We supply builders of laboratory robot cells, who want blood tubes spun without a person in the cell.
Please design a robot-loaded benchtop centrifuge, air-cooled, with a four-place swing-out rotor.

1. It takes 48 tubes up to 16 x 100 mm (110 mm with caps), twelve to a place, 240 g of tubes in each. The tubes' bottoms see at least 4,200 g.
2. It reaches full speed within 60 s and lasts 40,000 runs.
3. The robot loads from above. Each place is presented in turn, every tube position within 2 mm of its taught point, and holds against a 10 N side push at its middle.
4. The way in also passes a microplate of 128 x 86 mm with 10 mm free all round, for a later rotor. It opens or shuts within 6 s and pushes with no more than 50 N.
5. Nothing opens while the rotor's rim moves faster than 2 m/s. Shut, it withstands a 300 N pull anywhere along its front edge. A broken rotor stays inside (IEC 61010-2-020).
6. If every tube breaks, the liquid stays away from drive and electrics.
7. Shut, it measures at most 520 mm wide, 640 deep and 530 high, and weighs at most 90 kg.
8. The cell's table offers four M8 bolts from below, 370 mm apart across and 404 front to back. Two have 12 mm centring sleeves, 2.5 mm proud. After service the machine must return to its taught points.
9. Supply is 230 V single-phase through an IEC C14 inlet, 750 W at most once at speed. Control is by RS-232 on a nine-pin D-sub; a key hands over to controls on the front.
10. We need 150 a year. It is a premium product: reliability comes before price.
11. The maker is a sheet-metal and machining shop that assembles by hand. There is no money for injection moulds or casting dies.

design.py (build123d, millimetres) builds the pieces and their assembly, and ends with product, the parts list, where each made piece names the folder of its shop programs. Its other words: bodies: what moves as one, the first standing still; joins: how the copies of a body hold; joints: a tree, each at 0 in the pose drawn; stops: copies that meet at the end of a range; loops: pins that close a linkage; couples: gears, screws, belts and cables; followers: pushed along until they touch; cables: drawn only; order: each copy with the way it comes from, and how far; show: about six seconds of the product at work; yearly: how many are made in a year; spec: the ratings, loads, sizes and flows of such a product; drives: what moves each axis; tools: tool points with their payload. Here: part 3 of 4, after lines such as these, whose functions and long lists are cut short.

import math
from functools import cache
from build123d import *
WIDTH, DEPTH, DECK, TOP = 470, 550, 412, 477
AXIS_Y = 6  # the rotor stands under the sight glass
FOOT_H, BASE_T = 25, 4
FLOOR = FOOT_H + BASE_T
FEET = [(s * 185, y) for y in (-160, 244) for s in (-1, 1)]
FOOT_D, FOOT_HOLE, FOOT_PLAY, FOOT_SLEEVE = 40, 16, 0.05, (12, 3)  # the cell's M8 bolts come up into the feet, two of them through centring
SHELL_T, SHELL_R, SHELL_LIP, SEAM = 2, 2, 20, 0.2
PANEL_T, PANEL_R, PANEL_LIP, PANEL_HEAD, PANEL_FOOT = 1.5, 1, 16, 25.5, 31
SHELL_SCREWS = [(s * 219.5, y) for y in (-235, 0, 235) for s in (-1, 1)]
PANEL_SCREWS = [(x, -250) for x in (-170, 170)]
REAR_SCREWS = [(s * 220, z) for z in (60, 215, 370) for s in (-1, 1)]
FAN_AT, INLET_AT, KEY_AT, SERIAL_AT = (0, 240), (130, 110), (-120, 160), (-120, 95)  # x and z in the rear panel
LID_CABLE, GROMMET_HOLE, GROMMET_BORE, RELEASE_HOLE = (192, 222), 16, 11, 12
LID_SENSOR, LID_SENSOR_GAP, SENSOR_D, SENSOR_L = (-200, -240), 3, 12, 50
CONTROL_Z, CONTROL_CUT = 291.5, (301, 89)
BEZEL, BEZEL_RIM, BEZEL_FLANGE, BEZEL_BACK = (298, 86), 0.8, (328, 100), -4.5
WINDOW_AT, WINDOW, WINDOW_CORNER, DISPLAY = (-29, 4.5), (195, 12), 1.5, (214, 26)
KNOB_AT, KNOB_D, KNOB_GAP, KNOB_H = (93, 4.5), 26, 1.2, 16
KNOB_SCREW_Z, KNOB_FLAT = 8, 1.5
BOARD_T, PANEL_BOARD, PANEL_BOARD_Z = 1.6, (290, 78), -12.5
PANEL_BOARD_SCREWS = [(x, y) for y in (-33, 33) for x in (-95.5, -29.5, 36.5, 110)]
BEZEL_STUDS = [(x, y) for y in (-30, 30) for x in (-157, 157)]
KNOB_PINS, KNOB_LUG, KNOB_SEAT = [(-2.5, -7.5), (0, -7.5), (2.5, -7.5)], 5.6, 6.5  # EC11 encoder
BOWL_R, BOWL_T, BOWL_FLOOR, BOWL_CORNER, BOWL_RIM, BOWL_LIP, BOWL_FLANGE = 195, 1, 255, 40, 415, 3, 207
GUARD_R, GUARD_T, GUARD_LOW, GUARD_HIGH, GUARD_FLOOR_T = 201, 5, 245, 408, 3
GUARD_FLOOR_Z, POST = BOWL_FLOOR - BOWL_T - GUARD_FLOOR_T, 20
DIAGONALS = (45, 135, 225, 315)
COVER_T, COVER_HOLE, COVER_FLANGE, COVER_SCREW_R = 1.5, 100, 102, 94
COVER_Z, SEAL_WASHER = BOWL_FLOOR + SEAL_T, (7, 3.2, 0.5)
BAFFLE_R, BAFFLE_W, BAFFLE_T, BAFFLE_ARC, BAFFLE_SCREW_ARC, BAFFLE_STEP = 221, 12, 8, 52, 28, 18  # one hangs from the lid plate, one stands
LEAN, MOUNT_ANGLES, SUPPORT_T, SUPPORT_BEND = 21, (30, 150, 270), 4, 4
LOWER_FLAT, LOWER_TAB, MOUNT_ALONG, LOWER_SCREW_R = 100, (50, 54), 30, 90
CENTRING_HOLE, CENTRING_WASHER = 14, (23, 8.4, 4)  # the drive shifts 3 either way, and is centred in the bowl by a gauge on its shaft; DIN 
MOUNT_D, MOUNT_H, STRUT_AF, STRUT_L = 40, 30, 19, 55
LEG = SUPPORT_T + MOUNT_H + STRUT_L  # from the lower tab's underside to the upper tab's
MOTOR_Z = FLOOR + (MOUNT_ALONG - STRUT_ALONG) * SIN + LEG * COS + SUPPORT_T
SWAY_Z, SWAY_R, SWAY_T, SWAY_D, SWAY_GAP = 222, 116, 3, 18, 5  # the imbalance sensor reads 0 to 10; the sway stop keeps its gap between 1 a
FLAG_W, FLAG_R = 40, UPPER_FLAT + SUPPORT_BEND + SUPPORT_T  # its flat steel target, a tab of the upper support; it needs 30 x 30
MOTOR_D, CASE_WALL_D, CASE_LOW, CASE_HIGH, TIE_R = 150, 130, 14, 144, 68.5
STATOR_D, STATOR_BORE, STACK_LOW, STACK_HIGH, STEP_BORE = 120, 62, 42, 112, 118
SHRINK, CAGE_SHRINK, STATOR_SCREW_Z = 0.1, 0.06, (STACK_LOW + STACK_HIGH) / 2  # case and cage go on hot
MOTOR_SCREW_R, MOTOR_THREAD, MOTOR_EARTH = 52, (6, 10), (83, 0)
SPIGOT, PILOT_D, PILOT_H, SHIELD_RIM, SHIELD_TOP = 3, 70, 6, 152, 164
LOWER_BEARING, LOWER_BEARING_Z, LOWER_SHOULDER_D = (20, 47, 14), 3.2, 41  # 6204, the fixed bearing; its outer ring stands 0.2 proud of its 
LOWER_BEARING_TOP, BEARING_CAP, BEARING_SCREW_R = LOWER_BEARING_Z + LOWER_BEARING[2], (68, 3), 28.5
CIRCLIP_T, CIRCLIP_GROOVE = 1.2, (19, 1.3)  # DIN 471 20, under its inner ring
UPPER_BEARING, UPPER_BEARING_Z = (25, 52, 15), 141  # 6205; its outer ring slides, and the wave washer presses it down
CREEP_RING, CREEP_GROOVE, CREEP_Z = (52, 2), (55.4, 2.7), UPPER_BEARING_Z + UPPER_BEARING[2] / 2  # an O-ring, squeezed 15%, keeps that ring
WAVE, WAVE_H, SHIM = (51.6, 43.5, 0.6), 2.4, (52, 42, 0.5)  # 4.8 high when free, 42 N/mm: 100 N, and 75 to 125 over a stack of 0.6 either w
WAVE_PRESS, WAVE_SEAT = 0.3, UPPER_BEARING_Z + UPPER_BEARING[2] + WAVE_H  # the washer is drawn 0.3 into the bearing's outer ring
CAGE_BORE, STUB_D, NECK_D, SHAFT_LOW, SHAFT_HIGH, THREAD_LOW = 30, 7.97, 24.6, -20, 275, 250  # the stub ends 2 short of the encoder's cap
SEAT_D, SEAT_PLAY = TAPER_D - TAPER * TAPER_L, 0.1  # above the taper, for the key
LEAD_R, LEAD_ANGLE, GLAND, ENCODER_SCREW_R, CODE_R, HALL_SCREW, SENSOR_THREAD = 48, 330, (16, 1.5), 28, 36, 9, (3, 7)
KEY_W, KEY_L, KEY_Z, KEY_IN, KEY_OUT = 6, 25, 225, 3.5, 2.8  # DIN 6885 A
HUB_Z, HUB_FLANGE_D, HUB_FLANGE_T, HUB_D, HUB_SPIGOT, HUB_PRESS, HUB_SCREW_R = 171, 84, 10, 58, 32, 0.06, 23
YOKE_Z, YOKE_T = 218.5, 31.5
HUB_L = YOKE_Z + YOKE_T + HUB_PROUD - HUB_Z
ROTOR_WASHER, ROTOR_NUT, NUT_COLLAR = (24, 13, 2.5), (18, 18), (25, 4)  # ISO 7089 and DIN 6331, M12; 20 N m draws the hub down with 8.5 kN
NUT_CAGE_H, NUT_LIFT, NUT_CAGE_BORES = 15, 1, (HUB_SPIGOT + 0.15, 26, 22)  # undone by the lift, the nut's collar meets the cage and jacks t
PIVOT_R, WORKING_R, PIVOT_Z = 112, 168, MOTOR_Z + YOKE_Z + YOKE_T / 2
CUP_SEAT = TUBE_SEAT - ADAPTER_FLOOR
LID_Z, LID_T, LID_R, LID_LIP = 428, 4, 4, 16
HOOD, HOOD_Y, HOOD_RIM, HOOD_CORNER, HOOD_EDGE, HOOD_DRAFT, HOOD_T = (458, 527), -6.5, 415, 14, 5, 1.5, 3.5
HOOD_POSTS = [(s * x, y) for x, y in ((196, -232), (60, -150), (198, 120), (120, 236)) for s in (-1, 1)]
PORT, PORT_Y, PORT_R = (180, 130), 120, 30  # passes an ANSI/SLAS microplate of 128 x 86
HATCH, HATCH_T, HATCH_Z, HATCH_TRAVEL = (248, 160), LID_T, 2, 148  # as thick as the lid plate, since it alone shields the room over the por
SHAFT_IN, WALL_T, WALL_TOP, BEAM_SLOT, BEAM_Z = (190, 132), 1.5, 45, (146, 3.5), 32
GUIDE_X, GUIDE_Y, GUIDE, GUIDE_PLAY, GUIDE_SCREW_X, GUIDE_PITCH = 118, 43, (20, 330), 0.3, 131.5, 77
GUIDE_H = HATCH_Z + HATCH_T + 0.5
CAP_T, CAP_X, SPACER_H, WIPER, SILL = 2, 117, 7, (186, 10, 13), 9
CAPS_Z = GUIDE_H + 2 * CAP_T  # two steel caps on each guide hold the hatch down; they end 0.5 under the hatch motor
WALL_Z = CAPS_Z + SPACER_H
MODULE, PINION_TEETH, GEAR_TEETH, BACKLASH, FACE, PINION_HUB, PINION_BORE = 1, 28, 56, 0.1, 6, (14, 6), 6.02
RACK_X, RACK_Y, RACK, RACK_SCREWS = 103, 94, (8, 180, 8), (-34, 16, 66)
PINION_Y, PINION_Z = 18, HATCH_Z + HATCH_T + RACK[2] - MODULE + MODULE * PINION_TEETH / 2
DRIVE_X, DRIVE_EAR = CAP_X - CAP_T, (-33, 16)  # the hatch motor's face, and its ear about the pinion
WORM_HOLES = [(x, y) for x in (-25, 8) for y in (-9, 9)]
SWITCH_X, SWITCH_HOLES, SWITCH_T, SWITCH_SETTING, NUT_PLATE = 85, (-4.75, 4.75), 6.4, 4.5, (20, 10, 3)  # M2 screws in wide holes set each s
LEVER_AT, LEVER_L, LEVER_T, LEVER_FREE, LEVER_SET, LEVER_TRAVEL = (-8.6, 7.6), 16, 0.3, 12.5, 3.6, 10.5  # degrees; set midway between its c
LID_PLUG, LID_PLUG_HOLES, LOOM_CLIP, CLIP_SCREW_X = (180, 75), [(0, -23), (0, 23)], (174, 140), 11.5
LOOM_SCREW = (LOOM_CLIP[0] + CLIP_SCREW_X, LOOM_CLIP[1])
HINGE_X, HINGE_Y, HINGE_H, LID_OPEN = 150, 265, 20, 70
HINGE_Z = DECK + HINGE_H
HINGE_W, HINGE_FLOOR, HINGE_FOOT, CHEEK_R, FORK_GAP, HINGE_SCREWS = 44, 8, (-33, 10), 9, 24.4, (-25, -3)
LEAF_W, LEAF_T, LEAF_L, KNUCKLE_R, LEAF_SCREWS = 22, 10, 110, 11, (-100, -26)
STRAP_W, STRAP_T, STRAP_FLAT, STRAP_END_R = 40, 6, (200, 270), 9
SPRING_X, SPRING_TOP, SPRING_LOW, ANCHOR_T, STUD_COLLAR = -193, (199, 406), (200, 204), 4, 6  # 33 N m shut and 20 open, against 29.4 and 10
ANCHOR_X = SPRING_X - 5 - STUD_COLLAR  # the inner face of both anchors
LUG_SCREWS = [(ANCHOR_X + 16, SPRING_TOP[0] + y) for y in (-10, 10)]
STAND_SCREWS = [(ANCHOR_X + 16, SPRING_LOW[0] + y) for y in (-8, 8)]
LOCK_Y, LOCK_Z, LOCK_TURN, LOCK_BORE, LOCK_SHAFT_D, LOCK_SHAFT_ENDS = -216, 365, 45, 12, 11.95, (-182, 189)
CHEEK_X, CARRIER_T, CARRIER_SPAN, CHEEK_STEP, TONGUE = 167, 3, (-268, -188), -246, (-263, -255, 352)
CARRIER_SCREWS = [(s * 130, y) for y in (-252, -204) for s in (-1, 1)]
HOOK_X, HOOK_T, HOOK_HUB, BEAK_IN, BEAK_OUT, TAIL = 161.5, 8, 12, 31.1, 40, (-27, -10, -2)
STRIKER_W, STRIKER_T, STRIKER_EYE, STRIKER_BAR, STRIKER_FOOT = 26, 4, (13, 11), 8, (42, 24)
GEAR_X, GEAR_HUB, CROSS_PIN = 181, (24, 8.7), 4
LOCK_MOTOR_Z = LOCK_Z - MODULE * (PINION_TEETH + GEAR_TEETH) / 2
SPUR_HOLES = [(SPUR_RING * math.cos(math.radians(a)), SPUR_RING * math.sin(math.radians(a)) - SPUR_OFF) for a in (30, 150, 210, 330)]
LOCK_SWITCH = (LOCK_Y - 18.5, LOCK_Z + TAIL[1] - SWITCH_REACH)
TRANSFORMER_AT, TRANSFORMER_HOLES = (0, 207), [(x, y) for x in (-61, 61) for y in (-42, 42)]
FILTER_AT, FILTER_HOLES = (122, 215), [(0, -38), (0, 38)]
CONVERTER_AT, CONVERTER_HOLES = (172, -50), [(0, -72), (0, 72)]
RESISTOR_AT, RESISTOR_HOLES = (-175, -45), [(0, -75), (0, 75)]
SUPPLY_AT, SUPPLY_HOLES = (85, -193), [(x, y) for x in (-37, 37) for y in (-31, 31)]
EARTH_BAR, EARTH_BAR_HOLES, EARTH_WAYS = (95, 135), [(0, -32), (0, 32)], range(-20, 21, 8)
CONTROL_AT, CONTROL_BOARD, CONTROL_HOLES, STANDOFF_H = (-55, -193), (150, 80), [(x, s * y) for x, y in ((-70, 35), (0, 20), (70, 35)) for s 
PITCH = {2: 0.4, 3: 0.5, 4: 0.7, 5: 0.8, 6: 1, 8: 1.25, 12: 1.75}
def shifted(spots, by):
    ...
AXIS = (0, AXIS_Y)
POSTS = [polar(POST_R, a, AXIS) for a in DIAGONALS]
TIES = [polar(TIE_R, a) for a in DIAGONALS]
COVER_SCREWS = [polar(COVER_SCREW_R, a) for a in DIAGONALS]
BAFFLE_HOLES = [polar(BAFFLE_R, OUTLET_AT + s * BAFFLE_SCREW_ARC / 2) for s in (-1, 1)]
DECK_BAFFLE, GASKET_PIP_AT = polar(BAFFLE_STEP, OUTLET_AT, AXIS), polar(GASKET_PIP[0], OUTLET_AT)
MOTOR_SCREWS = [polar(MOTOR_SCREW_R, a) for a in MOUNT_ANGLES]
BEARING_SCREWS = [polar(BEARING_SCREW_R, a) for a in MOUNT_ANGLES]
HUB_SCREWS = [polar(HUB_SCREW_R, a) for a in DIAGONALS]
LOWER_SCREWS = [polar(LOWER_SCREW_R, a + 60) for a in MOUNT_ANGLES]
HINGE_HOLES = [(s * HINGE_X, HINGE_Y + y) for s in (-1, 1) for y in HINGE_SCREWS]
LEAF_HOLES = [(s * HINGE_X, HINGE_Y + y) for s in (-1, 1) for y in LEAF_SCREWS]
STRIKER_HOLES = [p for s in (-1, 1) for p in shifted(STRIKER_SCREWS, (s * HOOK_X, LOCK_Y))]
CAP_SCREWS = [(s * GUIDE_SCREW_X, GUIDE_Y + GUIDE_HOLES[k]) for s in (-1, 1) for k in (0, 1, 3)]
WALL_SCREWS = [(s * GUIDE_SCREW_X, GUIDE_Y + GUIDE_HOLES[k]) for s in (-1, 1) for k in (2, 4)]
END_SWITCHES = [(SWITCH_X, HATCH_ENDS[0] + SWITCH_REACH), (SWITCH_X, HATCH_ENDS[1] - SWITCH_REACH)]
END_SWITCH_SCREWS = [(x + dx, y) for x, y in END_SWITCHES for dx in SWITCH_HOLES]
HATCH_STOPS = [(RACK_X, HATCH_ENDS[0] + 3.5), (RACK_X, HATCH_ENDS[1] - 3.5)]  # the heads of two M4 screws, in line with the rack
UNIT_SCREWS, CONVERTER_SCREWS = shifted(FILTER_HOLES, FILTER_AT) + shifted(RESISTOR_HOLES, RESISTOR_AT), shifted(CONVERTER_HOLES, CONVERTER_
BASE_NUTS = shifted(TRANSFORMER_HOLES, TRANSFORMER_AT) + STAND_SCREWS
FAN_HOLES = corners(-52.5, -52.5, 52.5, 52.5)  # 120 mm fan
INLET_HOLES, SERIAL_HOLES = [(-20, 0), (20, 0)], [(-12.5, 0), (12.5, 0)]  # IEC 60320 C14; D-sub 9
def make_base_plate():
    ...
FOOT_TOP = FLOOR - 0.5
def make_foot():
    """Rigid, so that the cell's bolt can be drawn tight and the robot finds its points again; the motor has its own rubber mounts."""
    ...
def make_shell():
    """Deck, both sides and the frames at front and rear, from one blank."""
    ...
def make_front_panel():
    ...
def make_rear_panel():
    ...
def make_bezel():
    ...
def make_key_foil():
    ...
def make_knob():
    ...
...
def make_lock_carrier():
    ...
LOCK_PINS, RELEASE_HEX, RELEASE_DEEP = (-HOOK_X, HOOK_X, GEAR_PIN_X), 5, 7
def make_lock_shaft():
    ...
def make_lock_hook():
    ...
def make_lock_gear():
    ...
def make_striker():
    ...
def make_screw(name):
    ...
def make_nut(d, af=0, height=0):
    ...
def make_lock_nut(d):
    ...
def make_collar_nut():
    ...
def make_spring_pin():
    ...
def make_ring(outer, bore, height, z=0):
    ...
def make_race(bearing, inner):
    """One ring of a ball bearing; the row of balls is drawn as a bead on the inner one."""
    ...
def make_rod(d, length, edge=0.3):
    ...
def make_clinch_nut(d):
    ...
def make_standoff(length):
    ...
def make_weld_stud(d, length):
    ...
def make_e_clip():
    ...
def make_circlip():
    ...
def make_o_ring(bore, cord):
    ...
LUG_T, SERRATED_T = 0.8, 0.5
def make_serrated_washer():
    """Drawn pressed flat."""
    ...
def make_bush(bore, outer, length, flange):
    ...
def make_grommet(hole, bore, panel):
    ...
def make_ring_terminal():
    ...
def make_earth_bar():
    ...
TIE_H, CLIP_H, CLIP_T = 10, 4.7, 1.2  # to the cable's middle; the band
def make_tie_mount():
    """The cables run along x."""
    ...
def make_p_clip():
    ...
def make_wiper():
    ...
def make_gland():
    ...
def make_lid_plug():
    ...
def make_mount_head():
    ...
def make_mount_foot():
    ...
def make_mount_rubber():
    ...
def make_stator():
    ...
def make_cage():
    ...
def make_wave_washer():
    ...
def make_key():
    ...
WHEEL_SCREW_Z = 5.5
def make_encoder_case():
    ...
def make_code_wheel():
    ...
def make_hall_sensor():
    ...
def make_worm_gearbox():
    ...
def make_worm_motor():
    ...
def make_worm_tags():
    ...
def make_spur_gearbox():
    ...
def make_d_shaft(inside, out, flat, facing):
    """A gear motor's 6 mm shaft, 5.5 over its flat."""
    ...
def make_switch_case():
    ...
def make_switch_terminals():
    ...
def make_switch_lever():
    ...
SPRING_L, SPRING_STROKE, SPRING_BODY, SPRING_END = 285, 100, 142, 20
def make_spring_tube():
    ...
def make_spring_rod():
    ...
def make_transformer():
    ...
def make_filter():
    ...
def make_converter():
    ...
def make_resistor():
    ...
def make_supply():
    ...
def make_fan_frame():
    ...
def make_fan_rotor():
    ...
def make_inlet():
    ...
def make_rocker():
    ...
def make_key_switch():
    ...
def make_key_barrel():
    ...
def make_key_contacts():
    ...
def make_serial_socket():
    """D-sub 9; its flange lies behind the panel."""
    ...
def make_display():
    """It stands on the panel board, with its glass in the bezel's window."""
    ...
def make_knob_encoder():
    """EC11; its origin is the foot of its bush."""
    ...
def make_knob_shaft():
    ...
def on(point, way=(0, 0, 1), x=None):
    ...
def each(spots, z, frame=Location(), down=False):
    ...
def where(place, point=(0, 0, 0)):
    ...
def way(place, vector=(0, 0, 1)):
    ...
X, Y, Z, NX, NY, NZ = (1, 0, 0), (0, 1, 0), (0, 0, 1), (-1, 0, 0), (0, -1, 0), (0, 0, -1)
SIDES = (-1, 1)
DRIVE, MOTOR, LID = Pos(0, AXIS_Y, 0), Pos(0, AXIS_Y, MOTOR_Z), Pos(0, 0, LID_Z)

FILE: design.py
PANEL = on((0, -DEPTH / 2, CONTROL_Z), NY, X)
KNOB = PANEL * Location((*KNOB_AT, 0), (0, 0, 180))  # its set screw points down
REAR_Y = DEPTH / 2 + PANEL_T
EARTH_STUDS = [on((175, DEPTH / 2, 110), NY, NZ), on((WIDTH / 2 - SHELL_T, 120, 110), NX, NZ), on((160, PANEL_T - DEPTH / 2, 100), Y, NZ), LID * Location((200, 178, 0), (0, 0, 90))]  # rear panel, shell, front panel, lid
EARTH_LUGS = [stud * Pos(0, 0, 1) for stud in EARTH_STUDS] + [MOTOR * Location((*MOTOR_EARTH, 0), (0, 0, 90))]
EARTH_WASHERS = [lug * Pos(0, 0, LUG_T) for lug in EARTH_LUGS] + each(shifted(EARTH_BAR_HOLES, EARTH_BAR), FLOOR + 6)
EARTH_SEATS = [washer * Location((0, 0, SERRATED_T), (0, 0, 30)) for washer in EARTH_WASHERS]  # of four lock nuts and three screws
INLET, KEY_SWITCH, SERIAL = (on((x, REAR_Y, z), Y, NX) for x, z in (INLET_AT, KEY_AT, SERIAL_AT))
FAN = on((FAN_AT[0], DEPTH / 2, FAN_AT[1]), NY, X)
FAN_OUTLET = FAN * Location((0, 0, 25), (180, 0, 0))  # it blows inward
BEND_OUT = SUPPORT_T + SUPPORT_BEND
LEGS = [DRIVE * Rot(0, 0, a) * Pos(LOWER_FLAT, 0, FLOOR + BEND_OUT) * Rot(0, -LEAN, 0) * Pos(MOUNT_ALONG, 0, -BEND_OUT) for a in MOUNT_ANGLES]
MOUNTS = [leg * Location((0, 0, SUPPORT_T + MOUNT_H), (180, 0, 0)) for leg in LEGS]
ENCODER = MOTOR * Location((0, 0, -PILOT_H), (180, 0, 0))
SWAY = on((0, AXIS_Y + SWAY_R, SWAY_Z), Y, X)
SWAY_SENSOR = SWAY * Pos(0, 0, FLAG_R + SWAY_GAP - SWAY_R)
ARMS = [DRIVE * Rot(0, 0, a) * Pos(PIVOT_R, 0, PIVOT_Z) for a in (90, 180, 270, 0)]
HATCH_MOTOR = LID * on((DRIVE_X, PINION_Y, PINION_Z), NX, Y)
HATCH_PINION = LID * on((RACK_X + FACE / 2, PINION_Y, PINION_Z), NX, Z)
LOCK, LOCK_MOTOR = on((0, LOCK_Y, LOCK_Z), X, NZ), on((CHEEK_X, LOCK_Y, LOCK_MOTOR_Z), X, Y)
LOCK_PINION = on((GEAR_X, LOCK_Y, LOCK_MOTOR_Z), X, NZ) * Rot(0, 0, 180 / PINION_TEETH)
SWITCHES = [LID * Location((*END_SWITCHES[0], 0), (0, 0, 180)), LID * Pos(END_SWITCHES[1]), on((CHEEK_X, *LOCK_SWITCH), NX, NY)]
PRESSED = (LEVER_FREE - LEVER_SET, 0, LEVER_FREE - LEVER_SET)  # hatch shut, hatch open, hooks locked
SPRING_WAY = Vector(0, *SPRING_LOW) - Vector(0, *SPRING_TOP)
SPRING = on((SPRING_X, *SPRING_TOP), X, SPRING_WAY)
STUDS = [on((ANCHOR_X, *end), X, Y) for end in (SPRING_TOP, SPRING_LOW)]
HINGE_PINS = [on((s * (HINGE_X + HINGE_W / 2), HINGE_Y, HINGE_Z), (-s, 0, 0), NZ) for s in SIDES]
BOARD_TOP, LID_SENSOR_Z = FLOOR + STANDOFF_H + BOARD_T, LID_Z - LID_T - LID_SENSOR_GAP - SENSOR_L
TIE_MOUNTS = [*[on((s * 130, y, GUARD_FLOOR_Z), NZ, Y) for s in SIDES for y in (-60, 70)], *[on((x, -125, GUARD_FLOOR_Z), NZ, NX) for x in (60, -60)],
              on((52, 118, FLOOR), Z, X), on((76, -4, FLOOR + SUPPORT_T), Z, NX),
              on((-66, AXIS_Y, MOTOR_Z - SUPPORT_T), NZ, X), on((-45, -56, FLOOR + SUPPORT_T), Z, NY), on((-112, 205, FLOOR), Z, Y)]

# All screws of feet, baffles, motor, rotor, suspension, hatch and lock go in with medium-strength thread locker, unless they have a lock nut.
# Every earth joint has a serrated washer; those on studs have a lock nut as well, and the earth bar's clamping screws are sealed with locking varnish.
SCREWS = {  # name: standard, places
    "Foot screw": ("ISO4762 M8x16", each(FEET, FLOOR + CENTRING_WASHER[2])),
    "Shell screw": ("ISO7380 M5x10", each(SHELL_SCREWS + PANEL_SCREWS, FOOT_H, down=True)),
    "Rear screw": ("ISO7380 M4x8", [on((x, REAR_Y, z), Y) for x, z in REAR_SCREWS]),
    "Post screw": ("ISO4762 M8x16", each(POSTS, FOOT_H, down=True)),
    "Deck screw": ("ISO7380 M6x20", each(POSTS, DECK)),

    "Baffle screw": ("ISO7380 M4x10", each(BAFFLE_HOLES, LID_Z, DRIVE) + each(shifted(BAFFLE_HOLES, DECK_BAFFLE), DECK - SHELL_T, down=True)),
    "Cover screw": ("ISO7380 M3x10", each(COVER_SCREWS, COVER_Z + COVER_T + SEAL_WASHER[2], DRIVE)),
    "Support screw": ("ISO4762 M8x25", each(LOWER_SCREWS, FOOT_H - CENTRING_WASHER[2], DRIVE, True)),
    "Mount screw": ("ISO4762 M8x10", [leg * Rot(180, 0, 0) for leg in LEGS]),
    "Strut screw": ("ISO4762 M8x16", [leg * Pos(0, 0, LEG + SUPPORT_T) for leg in LEGS]),
    "Motor screw": ("ISO4762 M6x12", each(MOTOR_SCREWS, -SUPPORT_T, MOTOR, True)),
    "Case screw": ("ISO4762 M5x25", each(TIES, 0, MOTOR, True)),
    "Stator screw": ("ISO4026 M5x12", [MOTOR * Rot(0, 0, DIAGONALS[0]) * on((STATOR_D / 2 + 12, 0, STATOR_SCREW_Z), X)]),
    "Shield screw": ("ISO7380 M5x20", each(TIES, SHIELD_RIM, MOTOR)),
    "Encoder screw": ("ISO4762 M3x8", each(ENCODER_SCREWS, 3, ENCODER)),
    "Hall screw": ("ISO7380 M3x8", each(HALL_SCREWS, SHIELD_TOP + 2, MOTOR)),
    "Bearing screw": ("ISO4762 M4x30", each(BEARING_SCREWS, -PILOT_H, MOTOR, True)),
    "Hub screw": ("ISO4762 M6x60", each(HUB_SCREWS, YOKE_Z + YOKE_T + NUT_CAGE_H, MOTOR)),
    "Transformer screw": ("ISO4762 M6x12", each(shifted(TRANSFORMER_HOLES, TRANSFORMER_AT), FLOOR + 3)),
    "Unit screw": ("ISO7380 M4x6", [Pos(*spot, FLOOR + lug) for spot, lug in zip(UNIT_SCREWS, (1, 1, 2, 2))]),
    "Converter screw": ("ISO7380 M4x8", each(CONVERTER_SCREWS, FLOOR + 3)),
    "Supply screw": ("ISO7380 M3x6", each(shifted(SUPPLY_HOLES, SUPPLY_AT), FOOT_H, down=True)),
    "Board screw": ("ISO7380 M3x6", each(shifted(CONTROL_HOLES, CONTROL_AT), BOARD_TOP)),
    "Earth screw": ("ISO7380 M4x6", EARTH_SEATS[4:5]),
    "Earth bar screw": ("ISO7380 M4x12", EARTH_SEATS[5:]),
    "Clip screw": ("ISO7380 M4x8", each([LOOM_SCREW], 2 * CLIP_T, LID)),
    "Plug screw": ("ISO7380 M3x6", each(shifted(LID_PLUG_HOLES, LID_PLUG), 3, LID)),
    "Knob screw": ("ISO4026 M3x10", [KNOB * on((0, KNOB_FLAT + 10, KNOB_GAP + KNOB_SCREW_Z), Y)]),
    "Wheel screw": ("ISO4026 M3x4", [ENCODER * on((0, STUB_D / 2 + 4, WHEEL_SCREW_Z), Y)]),
    "Panel board screw": ("TAPPING 2.9x9.5", each(PANEL_BOARD_SCREWS, PANEL_BOARD_Z - BOARD_T, PANEL, True)),
    "Fan screw": ("ISO7380 M4x10", each(FAN_HOLES, -PANEL_T, FAN, True)),
    "Inlet screw": ("ISO7380 M3x8", each(INLET_HOLES, 3, INLET)),
    "Stand screw": ("ISO4762 M6x12", each(STAND_SCREWS, FLOOR + ANCHOR_T)),
    "Hinge screw": ("ISO4762 M6x16", each(HINGE_HOLES, DECK - SHELL_T - STRAP_T, down=True)),
    "Leaf screw": ("ISO7380 M6x12", each(LEAF_HOLES, -LID_T, LID, True)),
    "Carrier screw": ("ISO7380 M5x12", each(CARRIER_SCREWS, DECK)),
    "Striker screw": ("ISO7380 M4x8", each(STRIKER_HOLES, -LID_T - STRIKER_T, LID, True)),
    "Lug screw": ("ISO7380 M4x8", each(LUG_SCREWS, -LID_T - ANCHOR_T, LID, True)),
    "Lock stop screw": ("ISO4762 M5x10", [on((-CHEEK_X, *spot), X) for spot in LOCK_STOPS]),
    "Hatch stop screw": ("ISO4762 M4x5", each(HATCH_STOPS, 0, LID)),
    "Lock motor screw": ("ISO7380 M3x6", each(SPUR_HOLES, CARRIER_T, LOCK_MOTOR)),
    "Hatch motor screw": ("ISO7380 M3x6", each(WORM_HOLES, CAP_T, HATCH_MOTOR)),
    "Set screw": ("ISO4026 M3x4", [hub * on((6.5, 0, -PINION_HUB[1] / 2), X) for hub in (HATCH_PINION, LOCK_PINION)]),
    "Hatch switch screw": ("ISO4762 M2x14", each(END_SWITCH_SCREWS, SWITCH_T, LID)),
    "Hook switch screw": ("ISO4762 M2x12", each([(x, 0) for x in SWITCH_HOLES], SWITCH_T, SWITCHES[2])),
    "Cap screw": ("ISO7380 M4x16", each(CAP_SCREWS, CAPS_Z, LID)),
    "Wall screw": ("ISO7380 M4x25", each(WALL_SCREWS, WALL_Z + WALL_T, LID)),
    "Rack screw": ("ISO10642 M3x8", each([(RACK_X, RACK_Y + y) for y in RACK_SCREWS], HATCH_Z, LID, True)),
    "Hood screw": ("ISO7380 M4x10", each(HOOD_POSTS, -LID_T, LID, True)),
}


def screws(name):
    return placed(SCREWS[name][1], make_screw(SCREWS[name][0]))


def placed(places, piece):
    return [place * piece for place in places]


if __name__ == "__main__":
    assembly = Compound(children=[
        Pos(0, 0, FOOT_H) * make_base_plate(),  # Base plate-1
        *placed(each(FEET, 0), make_foot()),  # Foot
        *placed(each(FEET, FLOOR), make_ring(*CENTRING_WASHER)),  # Foot washer
        *placed(each(BASE_NUTS, FOOT_H, down=True), make_clinch_nut(6)),  # Base nut
        Location() * make_shell(),  # Shell-1
        Location() * make_front_panel(),  # Front panel-1
        on((0, REAR_Y, 0), NY, X) * make_rear_panel(),  # Rear panel-1
        *placed(each(SHELL_SCREWS, FLOOR + SHELL_T) + each(PANEL_SCREWS, FLOOR + PANEL_T), make_clinch_nut(5)),  # Shell nut
        *placed([on((x, DEPTH / 2 - SHELL_T, z), NY) for x, z in REAR_SCREWS], make_clinch_nut(4)),  # Rear nut
        on((-WIDTH / 2, LOCK_Y, LOCK_Z), NX) * make_grommet(RELEASE_HOLE, 0, SHELL_T),  # Release plug-1
        Pos(*LID_CABLE, DECK) * make_grommet(GROMMET_HOLE, GROMMET_BORE, SHELL_T),  # Deck grommet-1
        PANEL * make_bezel(),  # Bezel-1
        PANEL * make_key_foil(),  # Key foil-1
        KNOB * Pos(0, 0, KNOB_GAP) * make_knob(),  # Knob-1
        PANEL * Pos(0, 0, PANEL_BOARD_Z - BOARD_T) * make_panel_board(),  # Panel board-1
        PANEL * Pos(*WINDOW_AT, PANEL_BOARD_Z) * make_display(),  # Display-1
        PANEL * Pos(*KNOB_AT, PANEL_BOARD_Z + KNOB_SEAT) * make_knob_encoder(),  # Knob encoder-1
        KNOB * Pos(0, 0, PANEL_BOARD_Z + KNOB_SEAT) * make_knob_shaft(),  # Knob shaft-1
        *placed(each(BEZEL_STUDS, -PANEL_T, PANEL, True), make_weld_stud(3, 8)),  # Bezel stud
        *placed(each(BEZEL_STUDS, BEZEL_BACK, PANEL, True), make_nut(3)),  # Bezel nut
        DRIVE * Pos(0, 0, GUARD_LOW) * make_guard_ring(),  # Guard ring-1
        DRIVE * Pos(0, 0, GUARD_FLOOR_Z) * make_guard_floor(),  # Guard floor-1
        *placed([Location((*spot, FLOOR), (0, 0, 45)) for spot in POSTS[:2]], make_rear_post()),  # Rear post
        *placed([Location((*spot, FLOOR), (0, 0, 45)) for spot in POSTS[2:]], make_front_post()),  # Front post
        DRIVE * Pos(0, 0, BOWL_FLOOR) * make_bowl(),  # Bowl-1
        DRIVE * Pos(0, 0, DECK) * make_rim_gasket(),  # Rim gasket-1
        *placed([Pos(*AXIS, LID_Z - LID_T - BAFFLE_T), Pos(*DECK_BAFFLE, DECK)], make_outlet_baffle()),  # Outlet baffle
        DRIVE * Pos(0, 0, BOWL_FLOOR) * make_cover_gasket(),  # Cover gasket-1
        DRIVE * Pos(0, 0, COVER_Z) * make_motor_cover(),  # Motor cover-1
        *placed(each(COVER_SCREWS, COVER_Z + COVER_T, DRIVE), make_ring(*SEAL_WASHER)),  # Cover washer
        DRIVE * Pos(0, 0, FLOOR) * make_lower_support(),  # Lower support-1
        *placed(each(LOWER_SCREWS, FLOOR + SUPPORT_T, DRIVE), make_lock_nut(8)),  # Support nut
        *placed(each(LOWER_SCREWS, FOOT_H, DRIVE, True), make_ring(*CENTRING_WASHER)),  # Support washer
        MOTOR * Pos(0, 0, -SUPPORT_T) * make_upper_support(),  # Upper support-1
        *placed(MOUNTS, make_mount_foot()),  # Mount foot
        *placed(MOUNTS, make_mount_rubber()),  # Mount rubber
        *placed(MOUNTS, make_mount_head()),  # Mount head
        *placed([leg * Pos(0, 0, SUPPORT_T + MOUNT_H) for leg in LEGS], make_strut()),  # Strut
        Pos(0, AXIS_Y + SWAY_R, GUARD_FLOOR_Z) * make_sensor_bracket(),  # Sensor bracket-1
        SWAY_SENSOR * make_rod(SWAY_D, SENSOR_L),  # Imbalance sensor-1
        *placed([SWAY * Pos(0, 0, z) for z in (-4, SWAY_T)], make_nut(SWAY_D, 24, 4)),  # Imbalance nut
        Pos(*LID_SENSOR, LID_SENSOR_Z) * make_rod(SENSOR_D, SENSOR_L),  # Lid sensor-1
        *placed([Pos(*LID_SENSOR, z) for z in (DECK, DECK - SHELL_T - 4)], make_nut(SENSOR_D, 17, 4)),  # Sensor nut
        MOTOR * make_lower_shield(),  # Lower shield-1
        MOTOR * Pos(0, 0, CASE_LOW) * make_motor_case(),  # Motor case-1
        MOTOR * make_upper_shield(),  # Upper shield-1
        MOTOR * make_stator(),  # Stator-1
        MOTOR * make_cage(),  # Cage-1
        MOTOR * make_motor_shaft(),  # Motor shaft-1
        MOTOR * Pos(0, 0, LOWER_BEARING_Z) * make_race(LOWER_BEARING, True),  # Lower bearing inner-1
        MOTOR * Pos(0, 0, LOWER_BEARING_Z) * make_race(LOWER_BEARING, False),  # Lower bearing outer-1
        MOTOR * Pos(0, 0, LOWER_BEARING_TOP) * make_bearing_cap(),  # Bearing cap-1
        MOTOR * Pos(0, 0, LOWER_BEARING_Z - CIRCLIP_T) * make_circlip(),  # Shaft circlip-1
        MOTOR * Pos(0, 0, CREEP_Z) * make_o_ring(*CREEP_RING),  # Bearing O-ring-1
        MOTOR * Pos(0, 0, UPPER_BEARING_Z) * make_race(UPPER_BEARING, True),  # Upper bearing inner-1
        MOTOR * Pos(0, 0, UPPER_BEARING_Z) * make_race(UPPER_BEARING, False),  # Upper bearing outer-1
        MOTOR * Location((0, 0, WAVE_SEAT), (180, 0, 0)) * make_wave_washer(),  # Wave washer-1
        MOTOR * Pos(0, 0, WAVE_SEAT) * make_ring(*SHIM),  # Shim-1
        MOTOR * Location((*LEAD_AT, 0), (180, 0, 0)) * make_gland(),  # Motor gland-1
        ENCODER * make_encoder_case(),  # Encoder-1
        ENCODER * make_code_wheel(),  # Code wheel-1
        MOTOR * Pos(-CODE_R, 0, SHIELD_TOP) * make_hall_sensor(),  # Hall sensor-1
        MOTOR * on((SEAT_D / 2 - KEY_IN, 0, KEY_Z), X, Z) * make_key(),  # Parallel key-1
        MOTOR * Pos(0, 0, HUB_Z) * make_rotor_hub(),  # Rotor hub-1
        *placed(each(MAGNETS, HUB_Z, MOTOR), make_rod(6, 3, 0.2)),  # Code magnet
        MOTOR * Pos(0, 0, YOKE_Z) * make_yoke(),  # Yoke-1
        MOTOR * Pos(0, 0, HUB_Z + HUB_L) * make_ring(*ROTOR_WASHER),  # Rotor washer-1
        MOTOR * Pos(0, 0, YOKE_Z + YOKE_T + NUT_SEAT) * make_collar_nut(),  # Rotor nut-1
        MOTOR * Pos(0, 0, YOKE_Z + YOKE_T) * make_nut_cage(),  # Nut cage-1
        *placed(ARMS, make_bucket()),  # Bucket
        *placed([arm * Pos(0, 0, CUP_SEAT) for arm in ARMS], make_tube_adapter()),  # Tube adapter
        LID * make_lid_plate(),  # Lid plate-1
        Pos(0, HOOD_Y, HOOD_RIM) * make_hood(),  # Hood-1
        Pos(0, HOOD_Y, HOOD_RIM) * make_edge_trim(),  # Edge trim-1
        *placed(each(HOOD_POSTS, 0, LID), make_hood_post()),  # Hood post
        *placed(each(HOOD_POSTS, 0, LID, True), make_ring(5, 4, 8, -8)),  # Hood insert
        *placed([Pos(0, AXIS_Y, TOP), *each([AXIS], -LID_T, LID, True)], make_sight_glass()),  # Sight glass
        LID * Pos(LID_CABLE) * make_grommet(GROMMET_HOLE, GROMMET_BORE, LID_T),  # Lid grommet-1
        LID * Pos(LID_PLUG) * make_lid_plug(),  # Lid connector-1
        LID * Pos(0, PORT_Y) * make_sill_strip(),  # Sill strip-1
        LID * Pos(0, PORT_Y, HATCH_Z) * make_hatch_plate(),  # Hatch plate-1
        LID * Pos(RACK_X, RACK_Y, HATCH_Z + HATCH_T) * make_rack(),  # Rack-1
        *placed([LID * Location((s * GUIDE_X, GUIDE_Y, 0), (0, 0, 90 - 90 * s)) for s in SIDES], make_hatch_guide()),  # Hatch guide
        *placed([*[LID * Location((-GUIDE_X, GUIDE_Y, z), (0, 0, 180)) for z in (GUIDE_H, GUIDE_H + CAP_T)], LID * Pos(GUIDE_X, GUIDE_Y, GUIDE_H + CAP_T)], make_guide_cap()),  # Guide cap
        LID * Pos(GUIDE_X, GUIDE_Y, GUIDE_H) * make_drive_cap(),  # Drive cap-1
        *placed(each(WALL_SCREWS, CAPS_Z, LID), make_ring(8, 4.3, SPACER_H)),  # Wall spacer
        *placed([LID * Location((0, PORT_Y, WALL_Z), (0, 0, a)) for a in (0, 180)], make_shaft_wall()),  # Shaft wall
        *placed(each([(0, PORT_Y - s * (HATCH[1] - WIPER[1]) / 2) for s in SIDES], WALL_Z - WIPER[2], LID), make_wiper()),  # Wiper
        HATCH_MOTOR * make_worm_gearbox(),  # Hatch gearbox-1
        HATCH_MOTOR * make_worm_motor(),  # Hatch motor-1
        HATCH_MOTOR * make_worm_tags(),  # Hatch motor tags-1
        HATCH_MOTOR * Rot(0, 0, -90) * make_d_shaft(25, 14, 11, 0),  # Hatch motor shaft-1
        *placed([HATCH_PINION, LOCK_PINION], make_pinion()),  # Pinion
        *placed(SWITCHES, make_switch_case()),  # Switch
        *placed(SWITCHES, make_switch_terminals()),  # Switch terminals
        *placed([place * Location(LEVER_AT, -pressed) * Pos(LEVER_AT).inverse() for place, pressed in zip(SWITCHES, PRESSED)], make_switch_lever()),  # Switch lever
        *placed([place * Pos(0, 0, -wall - NUT_PLATE[2]) for place, wall in zip(SWITCHES, (LID_T, LID_T, CARRIER_T))], make_nut_plate()),  # Nut plate
        *placed([Pos(s * HINGE_X, HINGE_Y, DECK) for s in SIDES], make_hinge_base()),  # Hinge base
        *placed([Pos(s * HINGE_X, HINGE_Y, HINGE_Z) for s in SIDES], make_hinge_leaf()),  # Hinge leaf
        *placed([on((s * HINGE_X + k * LEAF_W / 2, HINGE_Y, HINGE_Z), (k, 0, 0)) for s in SIDES for k in SIDES], make_bush(8, 10, 10, 15)),  # Hinge bush
        *placed(HINGE_PINS, make_hinge_pin()),  # Hinge pin
        *placed([pin * Pos(0, 0, HINGE_PIN_L) for pin in HINGE_PINS] + [stud * Location((0, 0, STUD_L), (0, 0, 180)) for stud in STUDS], make_e_clip()),  # Clip
        *placed([Location((0, 0, DECK - SHELL_T - STRAP_T / 2), (0, a, 0)) for a in (180, 0)], make_hinge_strap()),  # Hinge strap
        Pos(ANCHOR_X, SPRING_TOP[0], LID_Z - LID_T) * make_spring_lug(),  # Spring lug-1
        Pos(ANCHOR_X, SPRING_LOW[0], FLOOR) * make_spring_stand(),  # Spring stand-1
        *placed(STUDS, make_spring_stud()),  # Spring stud
        SPRING * Pos(0, 0, 0.2) * make_spring_tube(),  # Gas spring tube-1
        SPRING * Pos(SPRING_WAY.length - SPRING_L, 0, 0.2) * make_spring_rod(),  # Gas spring rod-1
        Location() * make_lock_carrier(),  # Lock carrier-1
        *placed(each(CARRIER_SCREWS, DECK - SHELL_T - CARRIER_T, down=True) + [on((-CHEEK_X - CARRIER_T, *spot), NX) for spot in LOCK_STOPS], make_lock_nut(5)),  # Carrier nut
        *placed([on((s * CHEEK_X, LOCK_Y, LOCK_Z), (-s, 0, 0)) for s in SIDES], make_bush(12, 14, 6, 20)),  # Lock bush
        LOCK * make_lock_shaft(),  # Lock shaft-1
        *placed([on((s * HOOK_X, LOCK_Y, LOCK_Z), X, Y) for s in SIDES], make_lock_hook()),  # Lock hook
        LOCK * Pos(0, 0, GEAR_X) * make_lock_gear(),  # Lock gear-1
        *placed([Pos(x, LOCK_Y, LOCK_Z + 10) for x in LOCK_PINS], make_spring_pin()),  # Cross pin
        LOCK_MOTOR * make_spur_gearbox(),  # Lock motor-1
        LOCK_PINION * Location((0, 0, CHEEK_X - GEAR_X), (0, 0, -90)) * make_d_shaft(5.9, 21, 12, 90),  # Lock motor shaft-1
        *placed(each([(s * HOOK_X, LOCK_Y) for s in SIDES], -LID_T, LID), make_striker()),  # Striker
        Pos(*TRANSFORMER_AT, FLOOR) * make_transformer(),  # Transformer-1
        Pos(*FILTER_AT, FLOOR) * make_filter(),  # Mains filter-1
        Pos(*CONVERTER_AT, FLOOR) * make_converter(),  # Frequency converter-1
        Pos(*RESISTOR_AT, FLOOR) * make_resistor(),  # Brake resistor-1
        Pos(*SUPPLY_AT, FLOOR) * make_supply(),  # Power supply-1
        *placed(each(shifted(CONTROL_HOLES, CONTROL_AT), FLOOR), make_standoff(STANDOFF_H)),  # Standoff
        Pos(*CONTROL_AT, FLOOR + STANDOFF_H) * make_control_board(),  # Control board-1
        Pos(*EARTH_BAR, FLOOR) * make_earth_bar(),  # Earth bar-1
        *placed(EARTH_STUDS, make_weld_stud(4, 10)),  # Earth stud
        *placed(EARTH_LUGS, make_ring_terminal()),  # Earth terminal
        *placed(EARTH_WASHERS, make_serrated_washer()),  # Earth washer
        *placed(EARTH_SEATS[:4], make_lock_nut(4)),  # Earth nut
        *placed(TIE_MOUNTS, make_tie_mount()),  # Tie mount
        LID * Pos(LOOM_CLIP) * make_p_clip(),  # Loom clip-1
        FAN_OUTLET * make_fan_frame(),  # Fan frame-1
        FAN_OUTLET * make_fan_rotor(),  # Fan rotor-1
        *placed(each(FAN_HOLES, 4, FAN), make_nut(4)),  # Fan nut
        INLET * make_inlet(),  # Mains inlet-1
        INLET * Location((0, 14, 2), (0, -9, 0)) * make_rocker(),  # Mains rocker-1
        *placed([place * Rot(0, 0, 90) for place in each(INLET_HOLES, -PANEL_T, INLET, True)], make_nut(3)),  # Inlet nut
        KEY_SWITCH * make_key_switch(),  # Key switch-1
        KEY_SWITCH * make_key_barrel(),  # Key barrel-1

        KEY_SWITCH * Pos(0, 0, -PANEL_T - 5) * make_ring(28.6, 22, 5),  # Key switch nut-1
        KEY_SWITCH * make_key_contacts(),  # Key contacts-1
        SERIAL * Pos(0, 0, -PANEL_T) * make_serial_socket(),  # Serial socket-1
        *placed(each(SERIAL_HOLES, 0, SERIAL), make_standoff(5)),  # Jack post
        *screws("Foot screw"),  # Foot screw
        *screws("Shell screw"),  # Shell screw
        *screws("Rear screw"),  # Rear screw
        *screws("Post screw"),  # Post screw
        *screws("Deck screw"),  # Deck screw
        *screws("Baffle screw"),  # Baffle screw
        *screws("Cover screw"),  # Cover screw
        *screws("Support screw"),  # Support screw
        *screws("Mount screw"),  # Mount screw
        *screws("Strut screw"),  # Strut screw
        *screws("Motor screw"),  # Motor screw
        *screws("Case screw"),  # Case screw
        *screws("Stator screw"),  # Stator screw
        *screws("Shield screw"),  # Shield screw
        *screws("Encoder screw"),  # Encoder screw
        *screws("Hall screw"),  # Hall screw
        *screws("Bearing screw"),  # Bearing screw
        *screws("Hub screw"),  # Hub screw
        *screws("Transformer screw"),  # Transformer screw
        *screws("Unit screw"),  # Unit screw
        *screws("Converter screw"),  # Converter screw
        *screws("Supply screw"),  # Supply screw
        *screws("Board screw"),  # Board screw
        *screws("Earth screw"),  # Earth screw
        *screws("Earth bar screw"),  # Earth bar screw
        *screws("Clip screw"),  # Clip screw
        *screws("Plug screw"),  # Plug screw
        *screws("Knob screw"),  # Knob screw
        *screws("Wheel screw"),  # Wheel screw
        *screws("Panel board screw"),  # Panel board screw
        *screws("Fan screw"),  # Fan screw
        *screws("Inlet screw"),  # Inlet screw
        *screws("Stand screw"),  # Stand screw
        *screws("Hinge screw"),  # Hinge screw
        *screws("Leaf screw"),  # Leaf screw
        *screws("Carrier screw"),  # Carrier screw
        *screws("Striker screw"),  # Striker screw
        *screws("Lug screw"),  # Lug screw
        *screws("Lock stop screw"),  # Lock stop screw
        *screws("Hatch stop screw"),  # Hatch stop screw
        *screws("Lock motor screw"),  # Lock motor screw
        *screws("Hatch motor screw"),  # Hatch motor screw
        *screws("Set screw"),  # Set screw
        *screws("Hatch switch screw"),  # Hatch switch screw
        *screws("Hook switch screw"),  # Hook switch screw
        *screws("Cap screw"),  # Cap screw
        *screws("Wall screw"),  # Wall screw
        *screws("Rack screw"),  # Rack screw
        *screws("Hood screw"),  # Hood screw
    ])


# ---- The product
def n(name, *numbers):
    """Copies by number; a screw's name alone gives all its copies."""
    return [f"{name}-{k}" for k in numbers or range(1, len(SCREWS[name][1]) + 1)]


def upto(name, count):
    return n(name, *range(1, count + 1))


def made(name, material, finish, **more):
    return {name: {"folder": name.lower().replace(" ", "_"), "material": material, "finish": finish, **more}}


def bought(name, parts, **more):
    """A unit and its parts, each with material, finish, grams and threads."""
    keys = ("material", "finish", "grams", "threads")
    return {part: {"bought": name, **dict(zip(keys, data)), **more} for part, data in parts.items()}


def thread(d, spots, z0, z1, male=False, pitch=None):
    return [{"male": male, "d": d, "pitch": pitch or PITCH[d], "from": [x, y, z0], "to": [x, y, z1]} for x, y in spots]


def put(copies, toward=None, travel=0, path=None, **more):
    copies = [copies] if isinstance(copies, str) else copies
    move = {"path": path} if path else {"from": list(toward), "travel": travel} if toward else {}
    return {"put": [c if c[0] == "@" or c[-1].isdigit() else f"{c}-1" for c in copies], **move, **more}


def drive_in(name, *numbers, travel=0):
    """Steps that drive screws along their axes, those that point one way together."""
    standard, places = SCREWS[name]
    ways = {}
    for k in numbers or range(1, len(places) + 1):
        ways.setdefault(tuple(way(places[k - 1])), []).append(f"{name}-{k}")
    return [put(copies, toward, travel or float(standard.split("x")[1]) + 5) for toward, copies in ways.items()]


def switch(k):
    return [f"Switch-{k}", f"Switch terminals-{k}", f"Switch lever-{k}"]


def earthed(k, toward, travel):
    return [put(f"Earth {part}-{k}", toward, travel) for part in ("terminal", "washer", "nut")]


def group(name, *items):
    return {"group": name, "steps": [step for item in items for step in (item if isinstance(item, list) else [item])]}


def hinge(name, parent, body, at, axis, span=None, **more):
    return {"name": name, "type": "hinge", "on": parent, "moves": body, "at": list(at), "axis": list(axis), **({"range": span} if span else {}), **more}


def cable(d, finish, *points):
    """A cable through points on the frame; ("lid", x, y, z) is a point on the lid."""
    spots = [Vector(p[-3:]) for p in points]
    heading = lambda k: [round(v, 3) for v in (spots[min(k + 1, len(spots) - 1)] - spots[max(k - 1, 0)]).normalized()]
    return {"d": d, "finish": finish, "through": [[p[0] if len(p) == 4 else "frame", list(p[-3:]), heading(k)] for k, p in enumerate(points)]}


# The control board's plugs, from its middle
PLUGS = {"supply": (62, -12), "converter": (62, 14), "fan": (46, 32), "hatch": (26, 32), "hall": (-16, 32), "sway": (-31, 32), "serial": (-46, 32), "key": (-59, 32),
         "lock motor": (48, -32), "hook": (34, -32), "encoder": (19, -32), "panel": (-8, -30), "lid": (-50, -32)}
RIBBON_AT = (-62, 28)  # on the back of the panel board


def plug(name):
    return [(CONTROL_AT[0] + PLUGS[name][0], CONTROL_AT[1] + PLUGS[name][1], BOARD_TOP + z) for z in (6, 30)]


def terminals(k):
    """A microswitch's common and normally open tags."""
    return [where(SWITCHES[k - 1], (x, -8.5, SWITCH_T / 2)) for x in (-8, 0.8)]


def tied(k, across=0, up=0):
    """The way through a tie mount."""
    return [where(TIE_MOUNTS[k - 1], (x, across, TIE_H + up)) for x in (-15, 0, 15)]


def lane(first, across, up):
    return tied(first, across, up) + tied(first + 1, across, up)


def earth(k, side, *route):
    """A wire from the earth bar's way k, out to one side."""
    x, y = EARTH_BAR[0], EARTH_BAR[1] + EARTH_WAYS[k]
    return cable(3, EARTH, (x, y, FLOOR + 3), (x + 12 * side, y, FLOOR + 3.5), *route)


def lug(k):
    return [where(EARTH_LUGS[k - 1], p) for p in ((32, 0, 6), (15, 0, 2.25))]


def pair(socket, route, ends, across=X, body="frame"):
    """Two cores side by side, from a socket of the control board or from the route's start, each to its own terminal."""
    route = [*plug(socket), *route] if socket else route
    return [cable(1.6, colour, *[(body, *(Vector(p) + Vector(across) * 1.25 * s)) for p in route], (body, *end)) for s, colour, end in zip(SIDES, ("red plastic", BLACK), ends)]


PAINT, ZINC, STEEL, BLACK, O = "#d9dbde paint", "zinc steel", "steel", "black plastic", [(0, 0)]
S235, DC01, SS304, AL6061, AL7075, CRMO = "mild steel S235", "steel DC01", "stainless steel 304", "aluminium 6061-T6", "aluminium 7075-T6", "alloy steel 42CrMo4"
PINION_TURN = 360 / (math.pi * MODULE * PINION_TEETH)  # degrees a millimetre of hatch
THREE, FOUR, POST_NAMES = range(1, 4), range(1, 5), upto("Rear post", 2) + upto("Front post", 2)
MAINS, SIGNAL, EARTH, PHASES = "black rubber", "grey plastic", "#9acd32 plastic", ((-10, "#7a4a21 plastic"), (10, "#2a5fc0 plastic"))
RIBBON_WAY = [*plug("panel"), (-62, -228, 200), (-62, -230, 300), where(PANEL, (*RIBBON_AT, PANEL_BOARD_Z - 10))]

product = {
    "name": "Robot-loaded benchtop centrifuge",
    "yearly": 150,
    "pieces": {
        **made("Base plate", S235, ZINC), **made("Foot", "free-cutting steel 11SMnPb30", ZINC, threads=thread(8, O, FOOT_SLEEVE[1], FOOT_TOP)),
        **made("Shell", DC01, PAINT), **made("Front panel", DC01, PAINT), **made("Rear panel", DC01, PAINT),
        **made("Bezel", "PA12", "#b4b9bf plastic"), **made("Key foil", "PC", "#1f7f9c plastic"), **made("Knob", "acetal (POM)", "#1d6f88 plastic"),
        **made("Panel board", "FR4", "green"), **made("Control board", "FR4", "green"),
        **made("Guard ring", S235, "dark grey paint"), **made("Guard floor", S235, "dark grey paint"), **made("Front post", S235, "dark grey paint"), **made("Rear post", S235, "dark grey paint"),
        **made("Bowl", SS304, "stainless steel"), **made("Rim gasket", "silicone", "dark grey rubber"), **made("Motor cover", "aluminium 5052-H32", "black anodised aluminium"),
        **made("Cover gasket", "silicone", "dark grey rubber"), **made("Outlet baffle", SS304, "stainless steel"),
        **made("Lower support", S235, ZINC), **made("Upper support", S235, ZINC), **made("Strut", "free-cutting steel 11SMnPb30", ZINC), **made("Sensor bracket", S235, "dark grey paint"),
        **made("Lower shield", AL6061, "aluminium"), **made("Upper shield", AL6061, "aluminium"), **made("Motor case", "aluminium 6063-T6", "aluminium"), **made("Bearing cap", "structural steel S355", ZINC),
        **made("Motor shaft", CRMO, STEEL, threads=thread(12, O, THREAD_LOW, SHAFT_HIGH, True)),
        **made("Rotor hub", AL7075, "black anodised aluminium"), **made("Yoke", CRMO, "nickel"), **made("Nut cage", "stainless steel 303", "stainless steel"),
        **made("Bucket", AL7075, "dark grey anodised aluminium"), **made("Tube adapter", "PP", "#2a4fb0 plastic"),
        **made("Lid plate", S235, PAINT), **made("Hood", "ABS", "#d9dbde plastic"), **made("Hood post", "ABS", "#d9dbde plastic"), **made("Sight glass", "PC", "clear"),
        **made("Sill strip", "foam", "dark grey rubber"), **made("Nut plate", S235, ZINC),
        **made("Hatch plate", SS304, "stainless steel"), **made("Shaft wall", SS304, "stainless steel"), **made("Hatch guide", "acetal (POM)", BLACK),
        **made("Guide cap", SS304, "stainless steel"), **made("Drive cap", SS304, "stainless steel"), **made("Rack", "brass C360", "brass"), **made("Pinion", "steel C45", "blackened steel"),
        **made("Hinge base", S235, ZINC), **made("Hinge leaf", "steel C45", ZINC), **made("Hinge pin", "stainless steel 303", "stainless steel"), **made("Hinge strap", S235, ZINC),
        **made("Spring lug", S235, ZINC), **made("Spring stand", S235, ZINC), **made("Spring stud", S235, ZINC),
        **made("Lock carrier", S235, ZINC), **made("Lock shaft", "stainless steel 303", "stainless steel"), **made("Lock hook", CRMO, "blackened steel"),
        **made("Lock gear", "brass C360", "brass"), **made("Striker", SS304, "stainless steel"),
        **{name: {"bought": standard} for name, (standard, _) in SCREWS.items()},
        **{name: {"bought": standard} for name, standard in {
            "Shell nut": "CLINCH M5", "Rear nut": "CLINCH M4", "Bezel nut": "ISO4032 M3", "Inlet nut": "ISO4032 M3", "Fan nut": "ISO4032 M4", "Rotor washer": "ISO7089 M12",
            "Base nut": "CLINCH M6", "Support nut": "ISO7040 M8", "Carrier nut": "ISO7040 M5",
            "Cover washer": "NYLON M3", "Earth nut": "ISO10511 M4", "Motor gland": "GLAND M16", "Code magnet": "MAGNET 6x3", "Hood insert": "INSERT M4x8", "Clip": "DIN6799 6",
            "Lower bearing inner": "BEARING 6204", "Lower bearing outer": "BEARING 6204", "Upper bearing inner": "BEARING 6205", "Upper bearing outer": "BEARING 6205"}.items()},
        **bought("rubber buffer mount 40 x 30 M8, stud 23 mm and tapped hole", {
            "Mount foot": (ZINC, ZINC, 22, thread(8, O, MOUNT_H, MOUNT_H - 8)), "Mount rubber": ("rubber NR", "black rubber", 37), "Mount head": (ZINC, ZINC, 28, thread(8, O, 0, -23, True))}),
        **bought("slotted spring pin ISO 8752 4 x 20, heavy duty, 11.24 kN", {"Cross pin": ("spring steel", "blackened steel", 1.2)}),
        **bought("rubber grommet, blind, for a 12 mm hole, 2 mm panel", {"Release plug": ("rubber", "light grey rubber", 1)}),
        **bought("hexagon collar nut DIN 6331 M12, 18 across flats, 18 high, collar 25 x 4, grade 10", {"Rotor nut": ("steel C45", ZINC, 30, thread(12, O, 0, ROTOR_NUT[1]))}),
        **bought("plug-in terminal block, six poles, keyed, with flanges, 5 mm pitch", {"Lid connector": ("PA6", "#3a9a5a plastic", 16)}),
        **bought("rubber grommet for a 16 mm hole, 16 x 11, 2 mm panel", {"Deck grommet": ("rubber", "black rubber", 2)}),
        **bought("rubber grommet for a 16 mm hole, 16 x 11, 4 mm panel", {"Lid grommet": ("rubber", "black rubber", 2)}),
        **bought("nylon P-clip 7 mm, 10 wide, M4, black", {"Loom clip": ("PA6", BLACK, 0.9)}),
        **bought("self-adhesive cable tie mount 20 x 20, with its tie", {"Tie mount": ("PA6", "white plastic", 1.2)}),
        **bought("self-adhesive pile strip 10 wide, 13 high, by the metre", {"Wiper": ("felt", "dark grey felt", 3.5)}),
        **bought("clip-on edge protector, PVC, 10 x 7, by the metre", {"Edge trim": ("PVC", "#bfc2c4 plastic", 110)}, flexible=True),
        **bought("character LCD module 32 x 1, backlit, 214 x 26, 5 V", {"Display": ("glass", "#f1f3cf plastic", 70)}),
        **bought("rotary encoder 11 mm, 20 detents, 20 pulses, shaft 20", {"Knob encoder": (ZINC, ZINC, 4), "Knob shaft": ("aluminium", "aluminium", 1.4)}),
        **bought("weld stud M3 x 8, ISO 13918 PT, steel 4.8, copper plated", {"Bezel stud": (S235, "copper plated steel", 0.5, thread(3, O, 2, 8, True))}),
        **bought("weld stud M4 x 10, ISO 13918 PT, steel 4.8, copper plated", {"Earth stud": (S235, "copper plated steel", 1.1, thread(4, O, 1.5, 10, True))}),
        **bought("earth bar, brass, six ways to 6 mm2, two M4 fixing holes", {"Earth bar": ("brass", "brass", 28)}),
        **bought("inductive proximity switch M12 x 1, 24 V, PNP, normally open, 4 mm, 200 mA", {"Lid sensor": ("brass", "nickel", 28, thread(SENSOR_D, O, 0, SENSOR_L, True, 1))}),
        **bought("inductive distance sensor M18 x 1, 24 V, 0 to 10 mm, output 0 to 10 V, 500 Hz", {"Imbalance sensor": ("brass", "nickel", 55, thread(SWAY_D, O, 0, SENSOR_L, True, 1))}),
        **bought("sensor nut M18 x 1, 24 across flats", {"Imbalance nut": ("brass", "nickel", 8, thread(SWAY_D, O, 0, 4, pitch=1))}),
        **bought("sensor nut M12 x 1, 17 across flats", {"Sensor nut": ("brass", "nickel", 4, thread(SENSOR_D, O, 0, 4, pitch=1))}),
        **bought("frameless induction motor 120 x 70, two poles, 3 x 230 V, 800 W, 1.5 N m to 5100 rpm, with thermal cut-out", {
            "Stator": ("electrical steel and copper", "copper", 4900), "Cage": ("electrical steel and aluminium", STEEL, 1150)}),
        **bought("wave spring washer for bearing 6205, 51.6 x 43.5 x 0.6, 100 N", {"Wave washer": ("spring steel", "bright steel", 2.85)}, flexible=True),
        **bought("shaft circlip DIN 471 20 x 1.2, groove 19 x 1.3", {"Shaft circlip": ("spring steel", "blackened spring steel", 1.3)}, flexible=True),
        **bought("ORING 52x2", {"Bearing O-ring": ("rubber FKM", "black rubber")}),
        **bought("shim ring 42 x 52 x 0.5, steel, DIN 988", {"Shim": ("spring steel", "bright steel", 2.9)}),
        **bought("thick clamping washer DIN 6340 for M8, 23 x 8.4 x 4, hardened", {name: ("steel C45", "blackened steel", 11.3) for name in ("Support washer", "Foot washer")}),
        **bought("optical encoder kit, 1024 lines, 4096 steps, index, complementary outputs, bore 8, 5 V", {
            "Encoder": ("PC", BLACK, 25), "Code wheel": ("aluminium", "aluminium", 6, [{"male": False, "d": 3, "pitch": PITCH[3], "from": [0, 8, WHEEL_SCREW_Z], "to": [0, 4, WHEEL_SCREW_Z]}])}),
        **bought("Hall speed sensor, flat, two-wire, 5 V, 6 and 14 mA", {"Hall sensor": ("PBT", BLACK, 4)}),
        **bought("parallel key DIN6885 A 6 x 6 x 25, steel C45", {"Parallel key": ("steel C45", "bright steel", 6.7)}),
        **bought("spacer sleeve 8 x 4.3 x 7, aluminium", {"Wall spacer": ("aluminium", "aluminium", 0.8)}),
        **bought("worm gear motor 24 V 30 rpm, 0.5 N m, 46 x 32, shaft 6 mm", {
            "Hatch gearbox": ("zinc alloy", "zinc alloy", 95, thread(3, WORM_HOLES, 0, -5)), "Hatch motor": (STEEL, "nickel", 52), "Hatch motor tags": ("brass", "brass", 0.2), "Hatch motor shaft": (STEEL, STEEL, 8.6)}),
        **bought("gear motor 37 mm, 24 V, 35 rpm, 0.7 N m", {"Lock motor": (STEEL, ZINC, 163, thread(3, SPUR_HOLES, 0, -4)), "Lock motor shaft": (STEEL, STEEL, 7)}),
        **bought("subminiature microswitch with lever, 20 x 10, 5 A, solder", {"Switch": ("PBT", BLACK, 1.3), "Switch terminals": ("brass", "silver-plated", 0.3), "Switch lever": ("stainless steel 301", "stainless steel", 0.15)}),
        **bought("flanged plain bush 8 x 10 x 10, flange 15, plastic", {"Hinge bush": ("filled PA6", "dark grey plastic", 0.55)}),
        **bought("flanged plain bush 12 x 14 x 6, flange 20, plastic", {"Lock bush": ("filled PA6", "dark grey plastic", 0.6)}),
        **bought("gas spring with eyes 8/18, stroke 100, length 285, 400 N", {"Gas spring tube": (S235, "black paint", 108), "Gas spring rod": ("steel C35", "chrome", 76)}),
        **bought("autotransformer EI 150, 110 to 240 V / 230 V, 800 VA, with thermal fuse", {"Transformer": ("electrical steel and copper", "dark grey paint", 8000)}),
        **bought("mains filter 250 V 10 A", {"Mains filter": (STEEL, "nickel", 150)}),
        **bought("vector frequency converter 230 V, 0.75 kW, 4.2 A (8 A peak), with encoder input and position loop, power-factor correction, input limit, brake chopper, RS-485 and safe torque off",
                 {"Frequency converter": ("aluminium and ABS V0", "dark grey plastic", 1100)}),
        **bought("brake resistor, aluminium-clad, 150 ohm, 200 W, with thermal switch 250 V 10 A, opens at 150 C", {"Brake resistor": ("aluminium", "aluminium", 280)}),
        **bought("enclosed power supply 24 V 50 W, 2.2 A, 99 x 82 x 30", {"Power supply": ("aluminium", "aluminium", 230, thread(3, SUPPLY_HOLES, 0, 3))}),
        **bought("male-female hexagon standoff M3 x 10 + 6, 5.5 across flats, brass", {"Standoff": ("brass", "brass", 2.2, thread(3, O, 0, -6, True) + thread(3, O, STANDOFF_H, 4))}),
        **bought("D-sub jack post M3, 5 high, nickel-plated brass", {"Jack post": ("brass", "nickel", 1.3, thread(3, O, 0, -6, True))}),
        **bought("serrated lock washer DIN 6798 A for M4, 4.3 x 8 x 0.5", {"Earth washer": ("spring steel", ZINC, 0.14)}),
        **bought("ring terminal M4, 1.5 mm2", {"Earth terminal": ("copper", "tin", 1)}),
        **bought("axial fan 120 x 120 x 25, 24 V, 135 m3/h", {"Fan frame": ("PBT", BLACK, 102), "Fan rotor": ("PBT", "dark grey plastic", 70)}),
        **bought("IEC appliance inlet with two-pole switch and fuse T 6.3 A, C14, 10 A, screwed", {"Mains inlet": ("PA6", BLACK, 28), "Mains rocker": ("PC", "red plastic", 1.5)}),
        **bought("key-operated mode switch for a 22 mm hole, key removable, 24 V 1 A", {
            "Key switch": ("PA6", BLACK, 12, thread(22, O, -1.5, -16, True, 1.5)), "Key barrel": ("brass", "nickel", 18),
            "Key switch nut": ("PA6", BLACK, 2, thread(22, O, 0, 5, pitch=1.5)), "Key contacts": ("PA6", "grey plastic", 18)}),
        **bought("D-sub 9 socket, RS-232, with M3 threads", {"Serial socket": (STEEL, "nickel", 8, thread(3, SERIAL_HOLES, 0, -5))}),
    },
    "bodies": {
        "frame": ["Base plate-1"],  # the motor sways on its rubber mounts; here it counts as part of the frame
        "rotor": ["Motor shaft-1", "Cage-1", "Lower bearing inner-1", "Upper bearing inner-1", "Code wheel-1", "Wheel screw-1", "Parallel key-1", "Rotor hub-1", "Yoke-1", "Rotor washer-1", "Rotor nut-1",
                  "Nut cage-1", "Shaft circlip-1", *upto("Code magnet", 6), *n("Hub screw")],
        **{f"bucket {k}": [f"Bucket-{k}", f"Tube adapter-{k}"] for k in FOUR},
        "lid": ["Lid plate-1", "Hood-1", "Edge trim-1", "Lid grommet-1", "Lid connector-1", "Sill strip-1", *upto("Guide cap", 3), "Drive cap-1", "Hatch gearbox-1", "Hatch motor-1", "Hatch motor tags-1", "Spring lug-1", "Spring stud-1", "Clip-3",
                "Earth stud-4", "Earth terminal-4", "Earth washer-4", "Earth nut-4", "Loom clip-1", "Outlet baffle-1", *n("Baffle screw", 1, 2), *upto("Hood post", 8), *upto("Hood insert", 8), *upto("Wall spacer", 4), *upto("Hinge bush", 4),
                *[c for name in ("Sight glass", "Hatch guide", "Shaft wall", "Wiper", "Switch", "Switch terminals", "Nut plate", "Hinge leaf", "Striker") for c in upto(name, 2)],
                *[c for name in ("Leaf", "Striker", "Lug", "Hatch motor", "Hatch stop", "Hatch switch", "Cap", "Wall", "Plug", "Clip", "Hood") for c in n(f"{name} screw")]],
        "hatch": ["Hatch plate-1", "Rack-1", *n("Rack screw")],
        "hatch pinion": ["Hatch motor shaft-1", "Pinion-1", "Set screw-1"],
        "lock": ["Lock shaft-1", "Lock gear-1", *upto("Lock hook", 2), *upto("Cross pin", 3)],
        "lock pinion": ["Lock motor shaft-1", "Pinion-2", "Set screw-2"],
        "spring tube": ["Gas spring tube-1"], "spring rod": ["Gas spring rod-1"],
        **{f"lever {k}": [f"Switch lever-{k}"] for k in THREE},
        "knob": ["Knob shaft-1", "Knob-1", "Knob screw-1"], "fan": ["Fan rotor-1"], "rocker": ["Mains rocker-1"], "key": ["Key barrel-1"],
    },
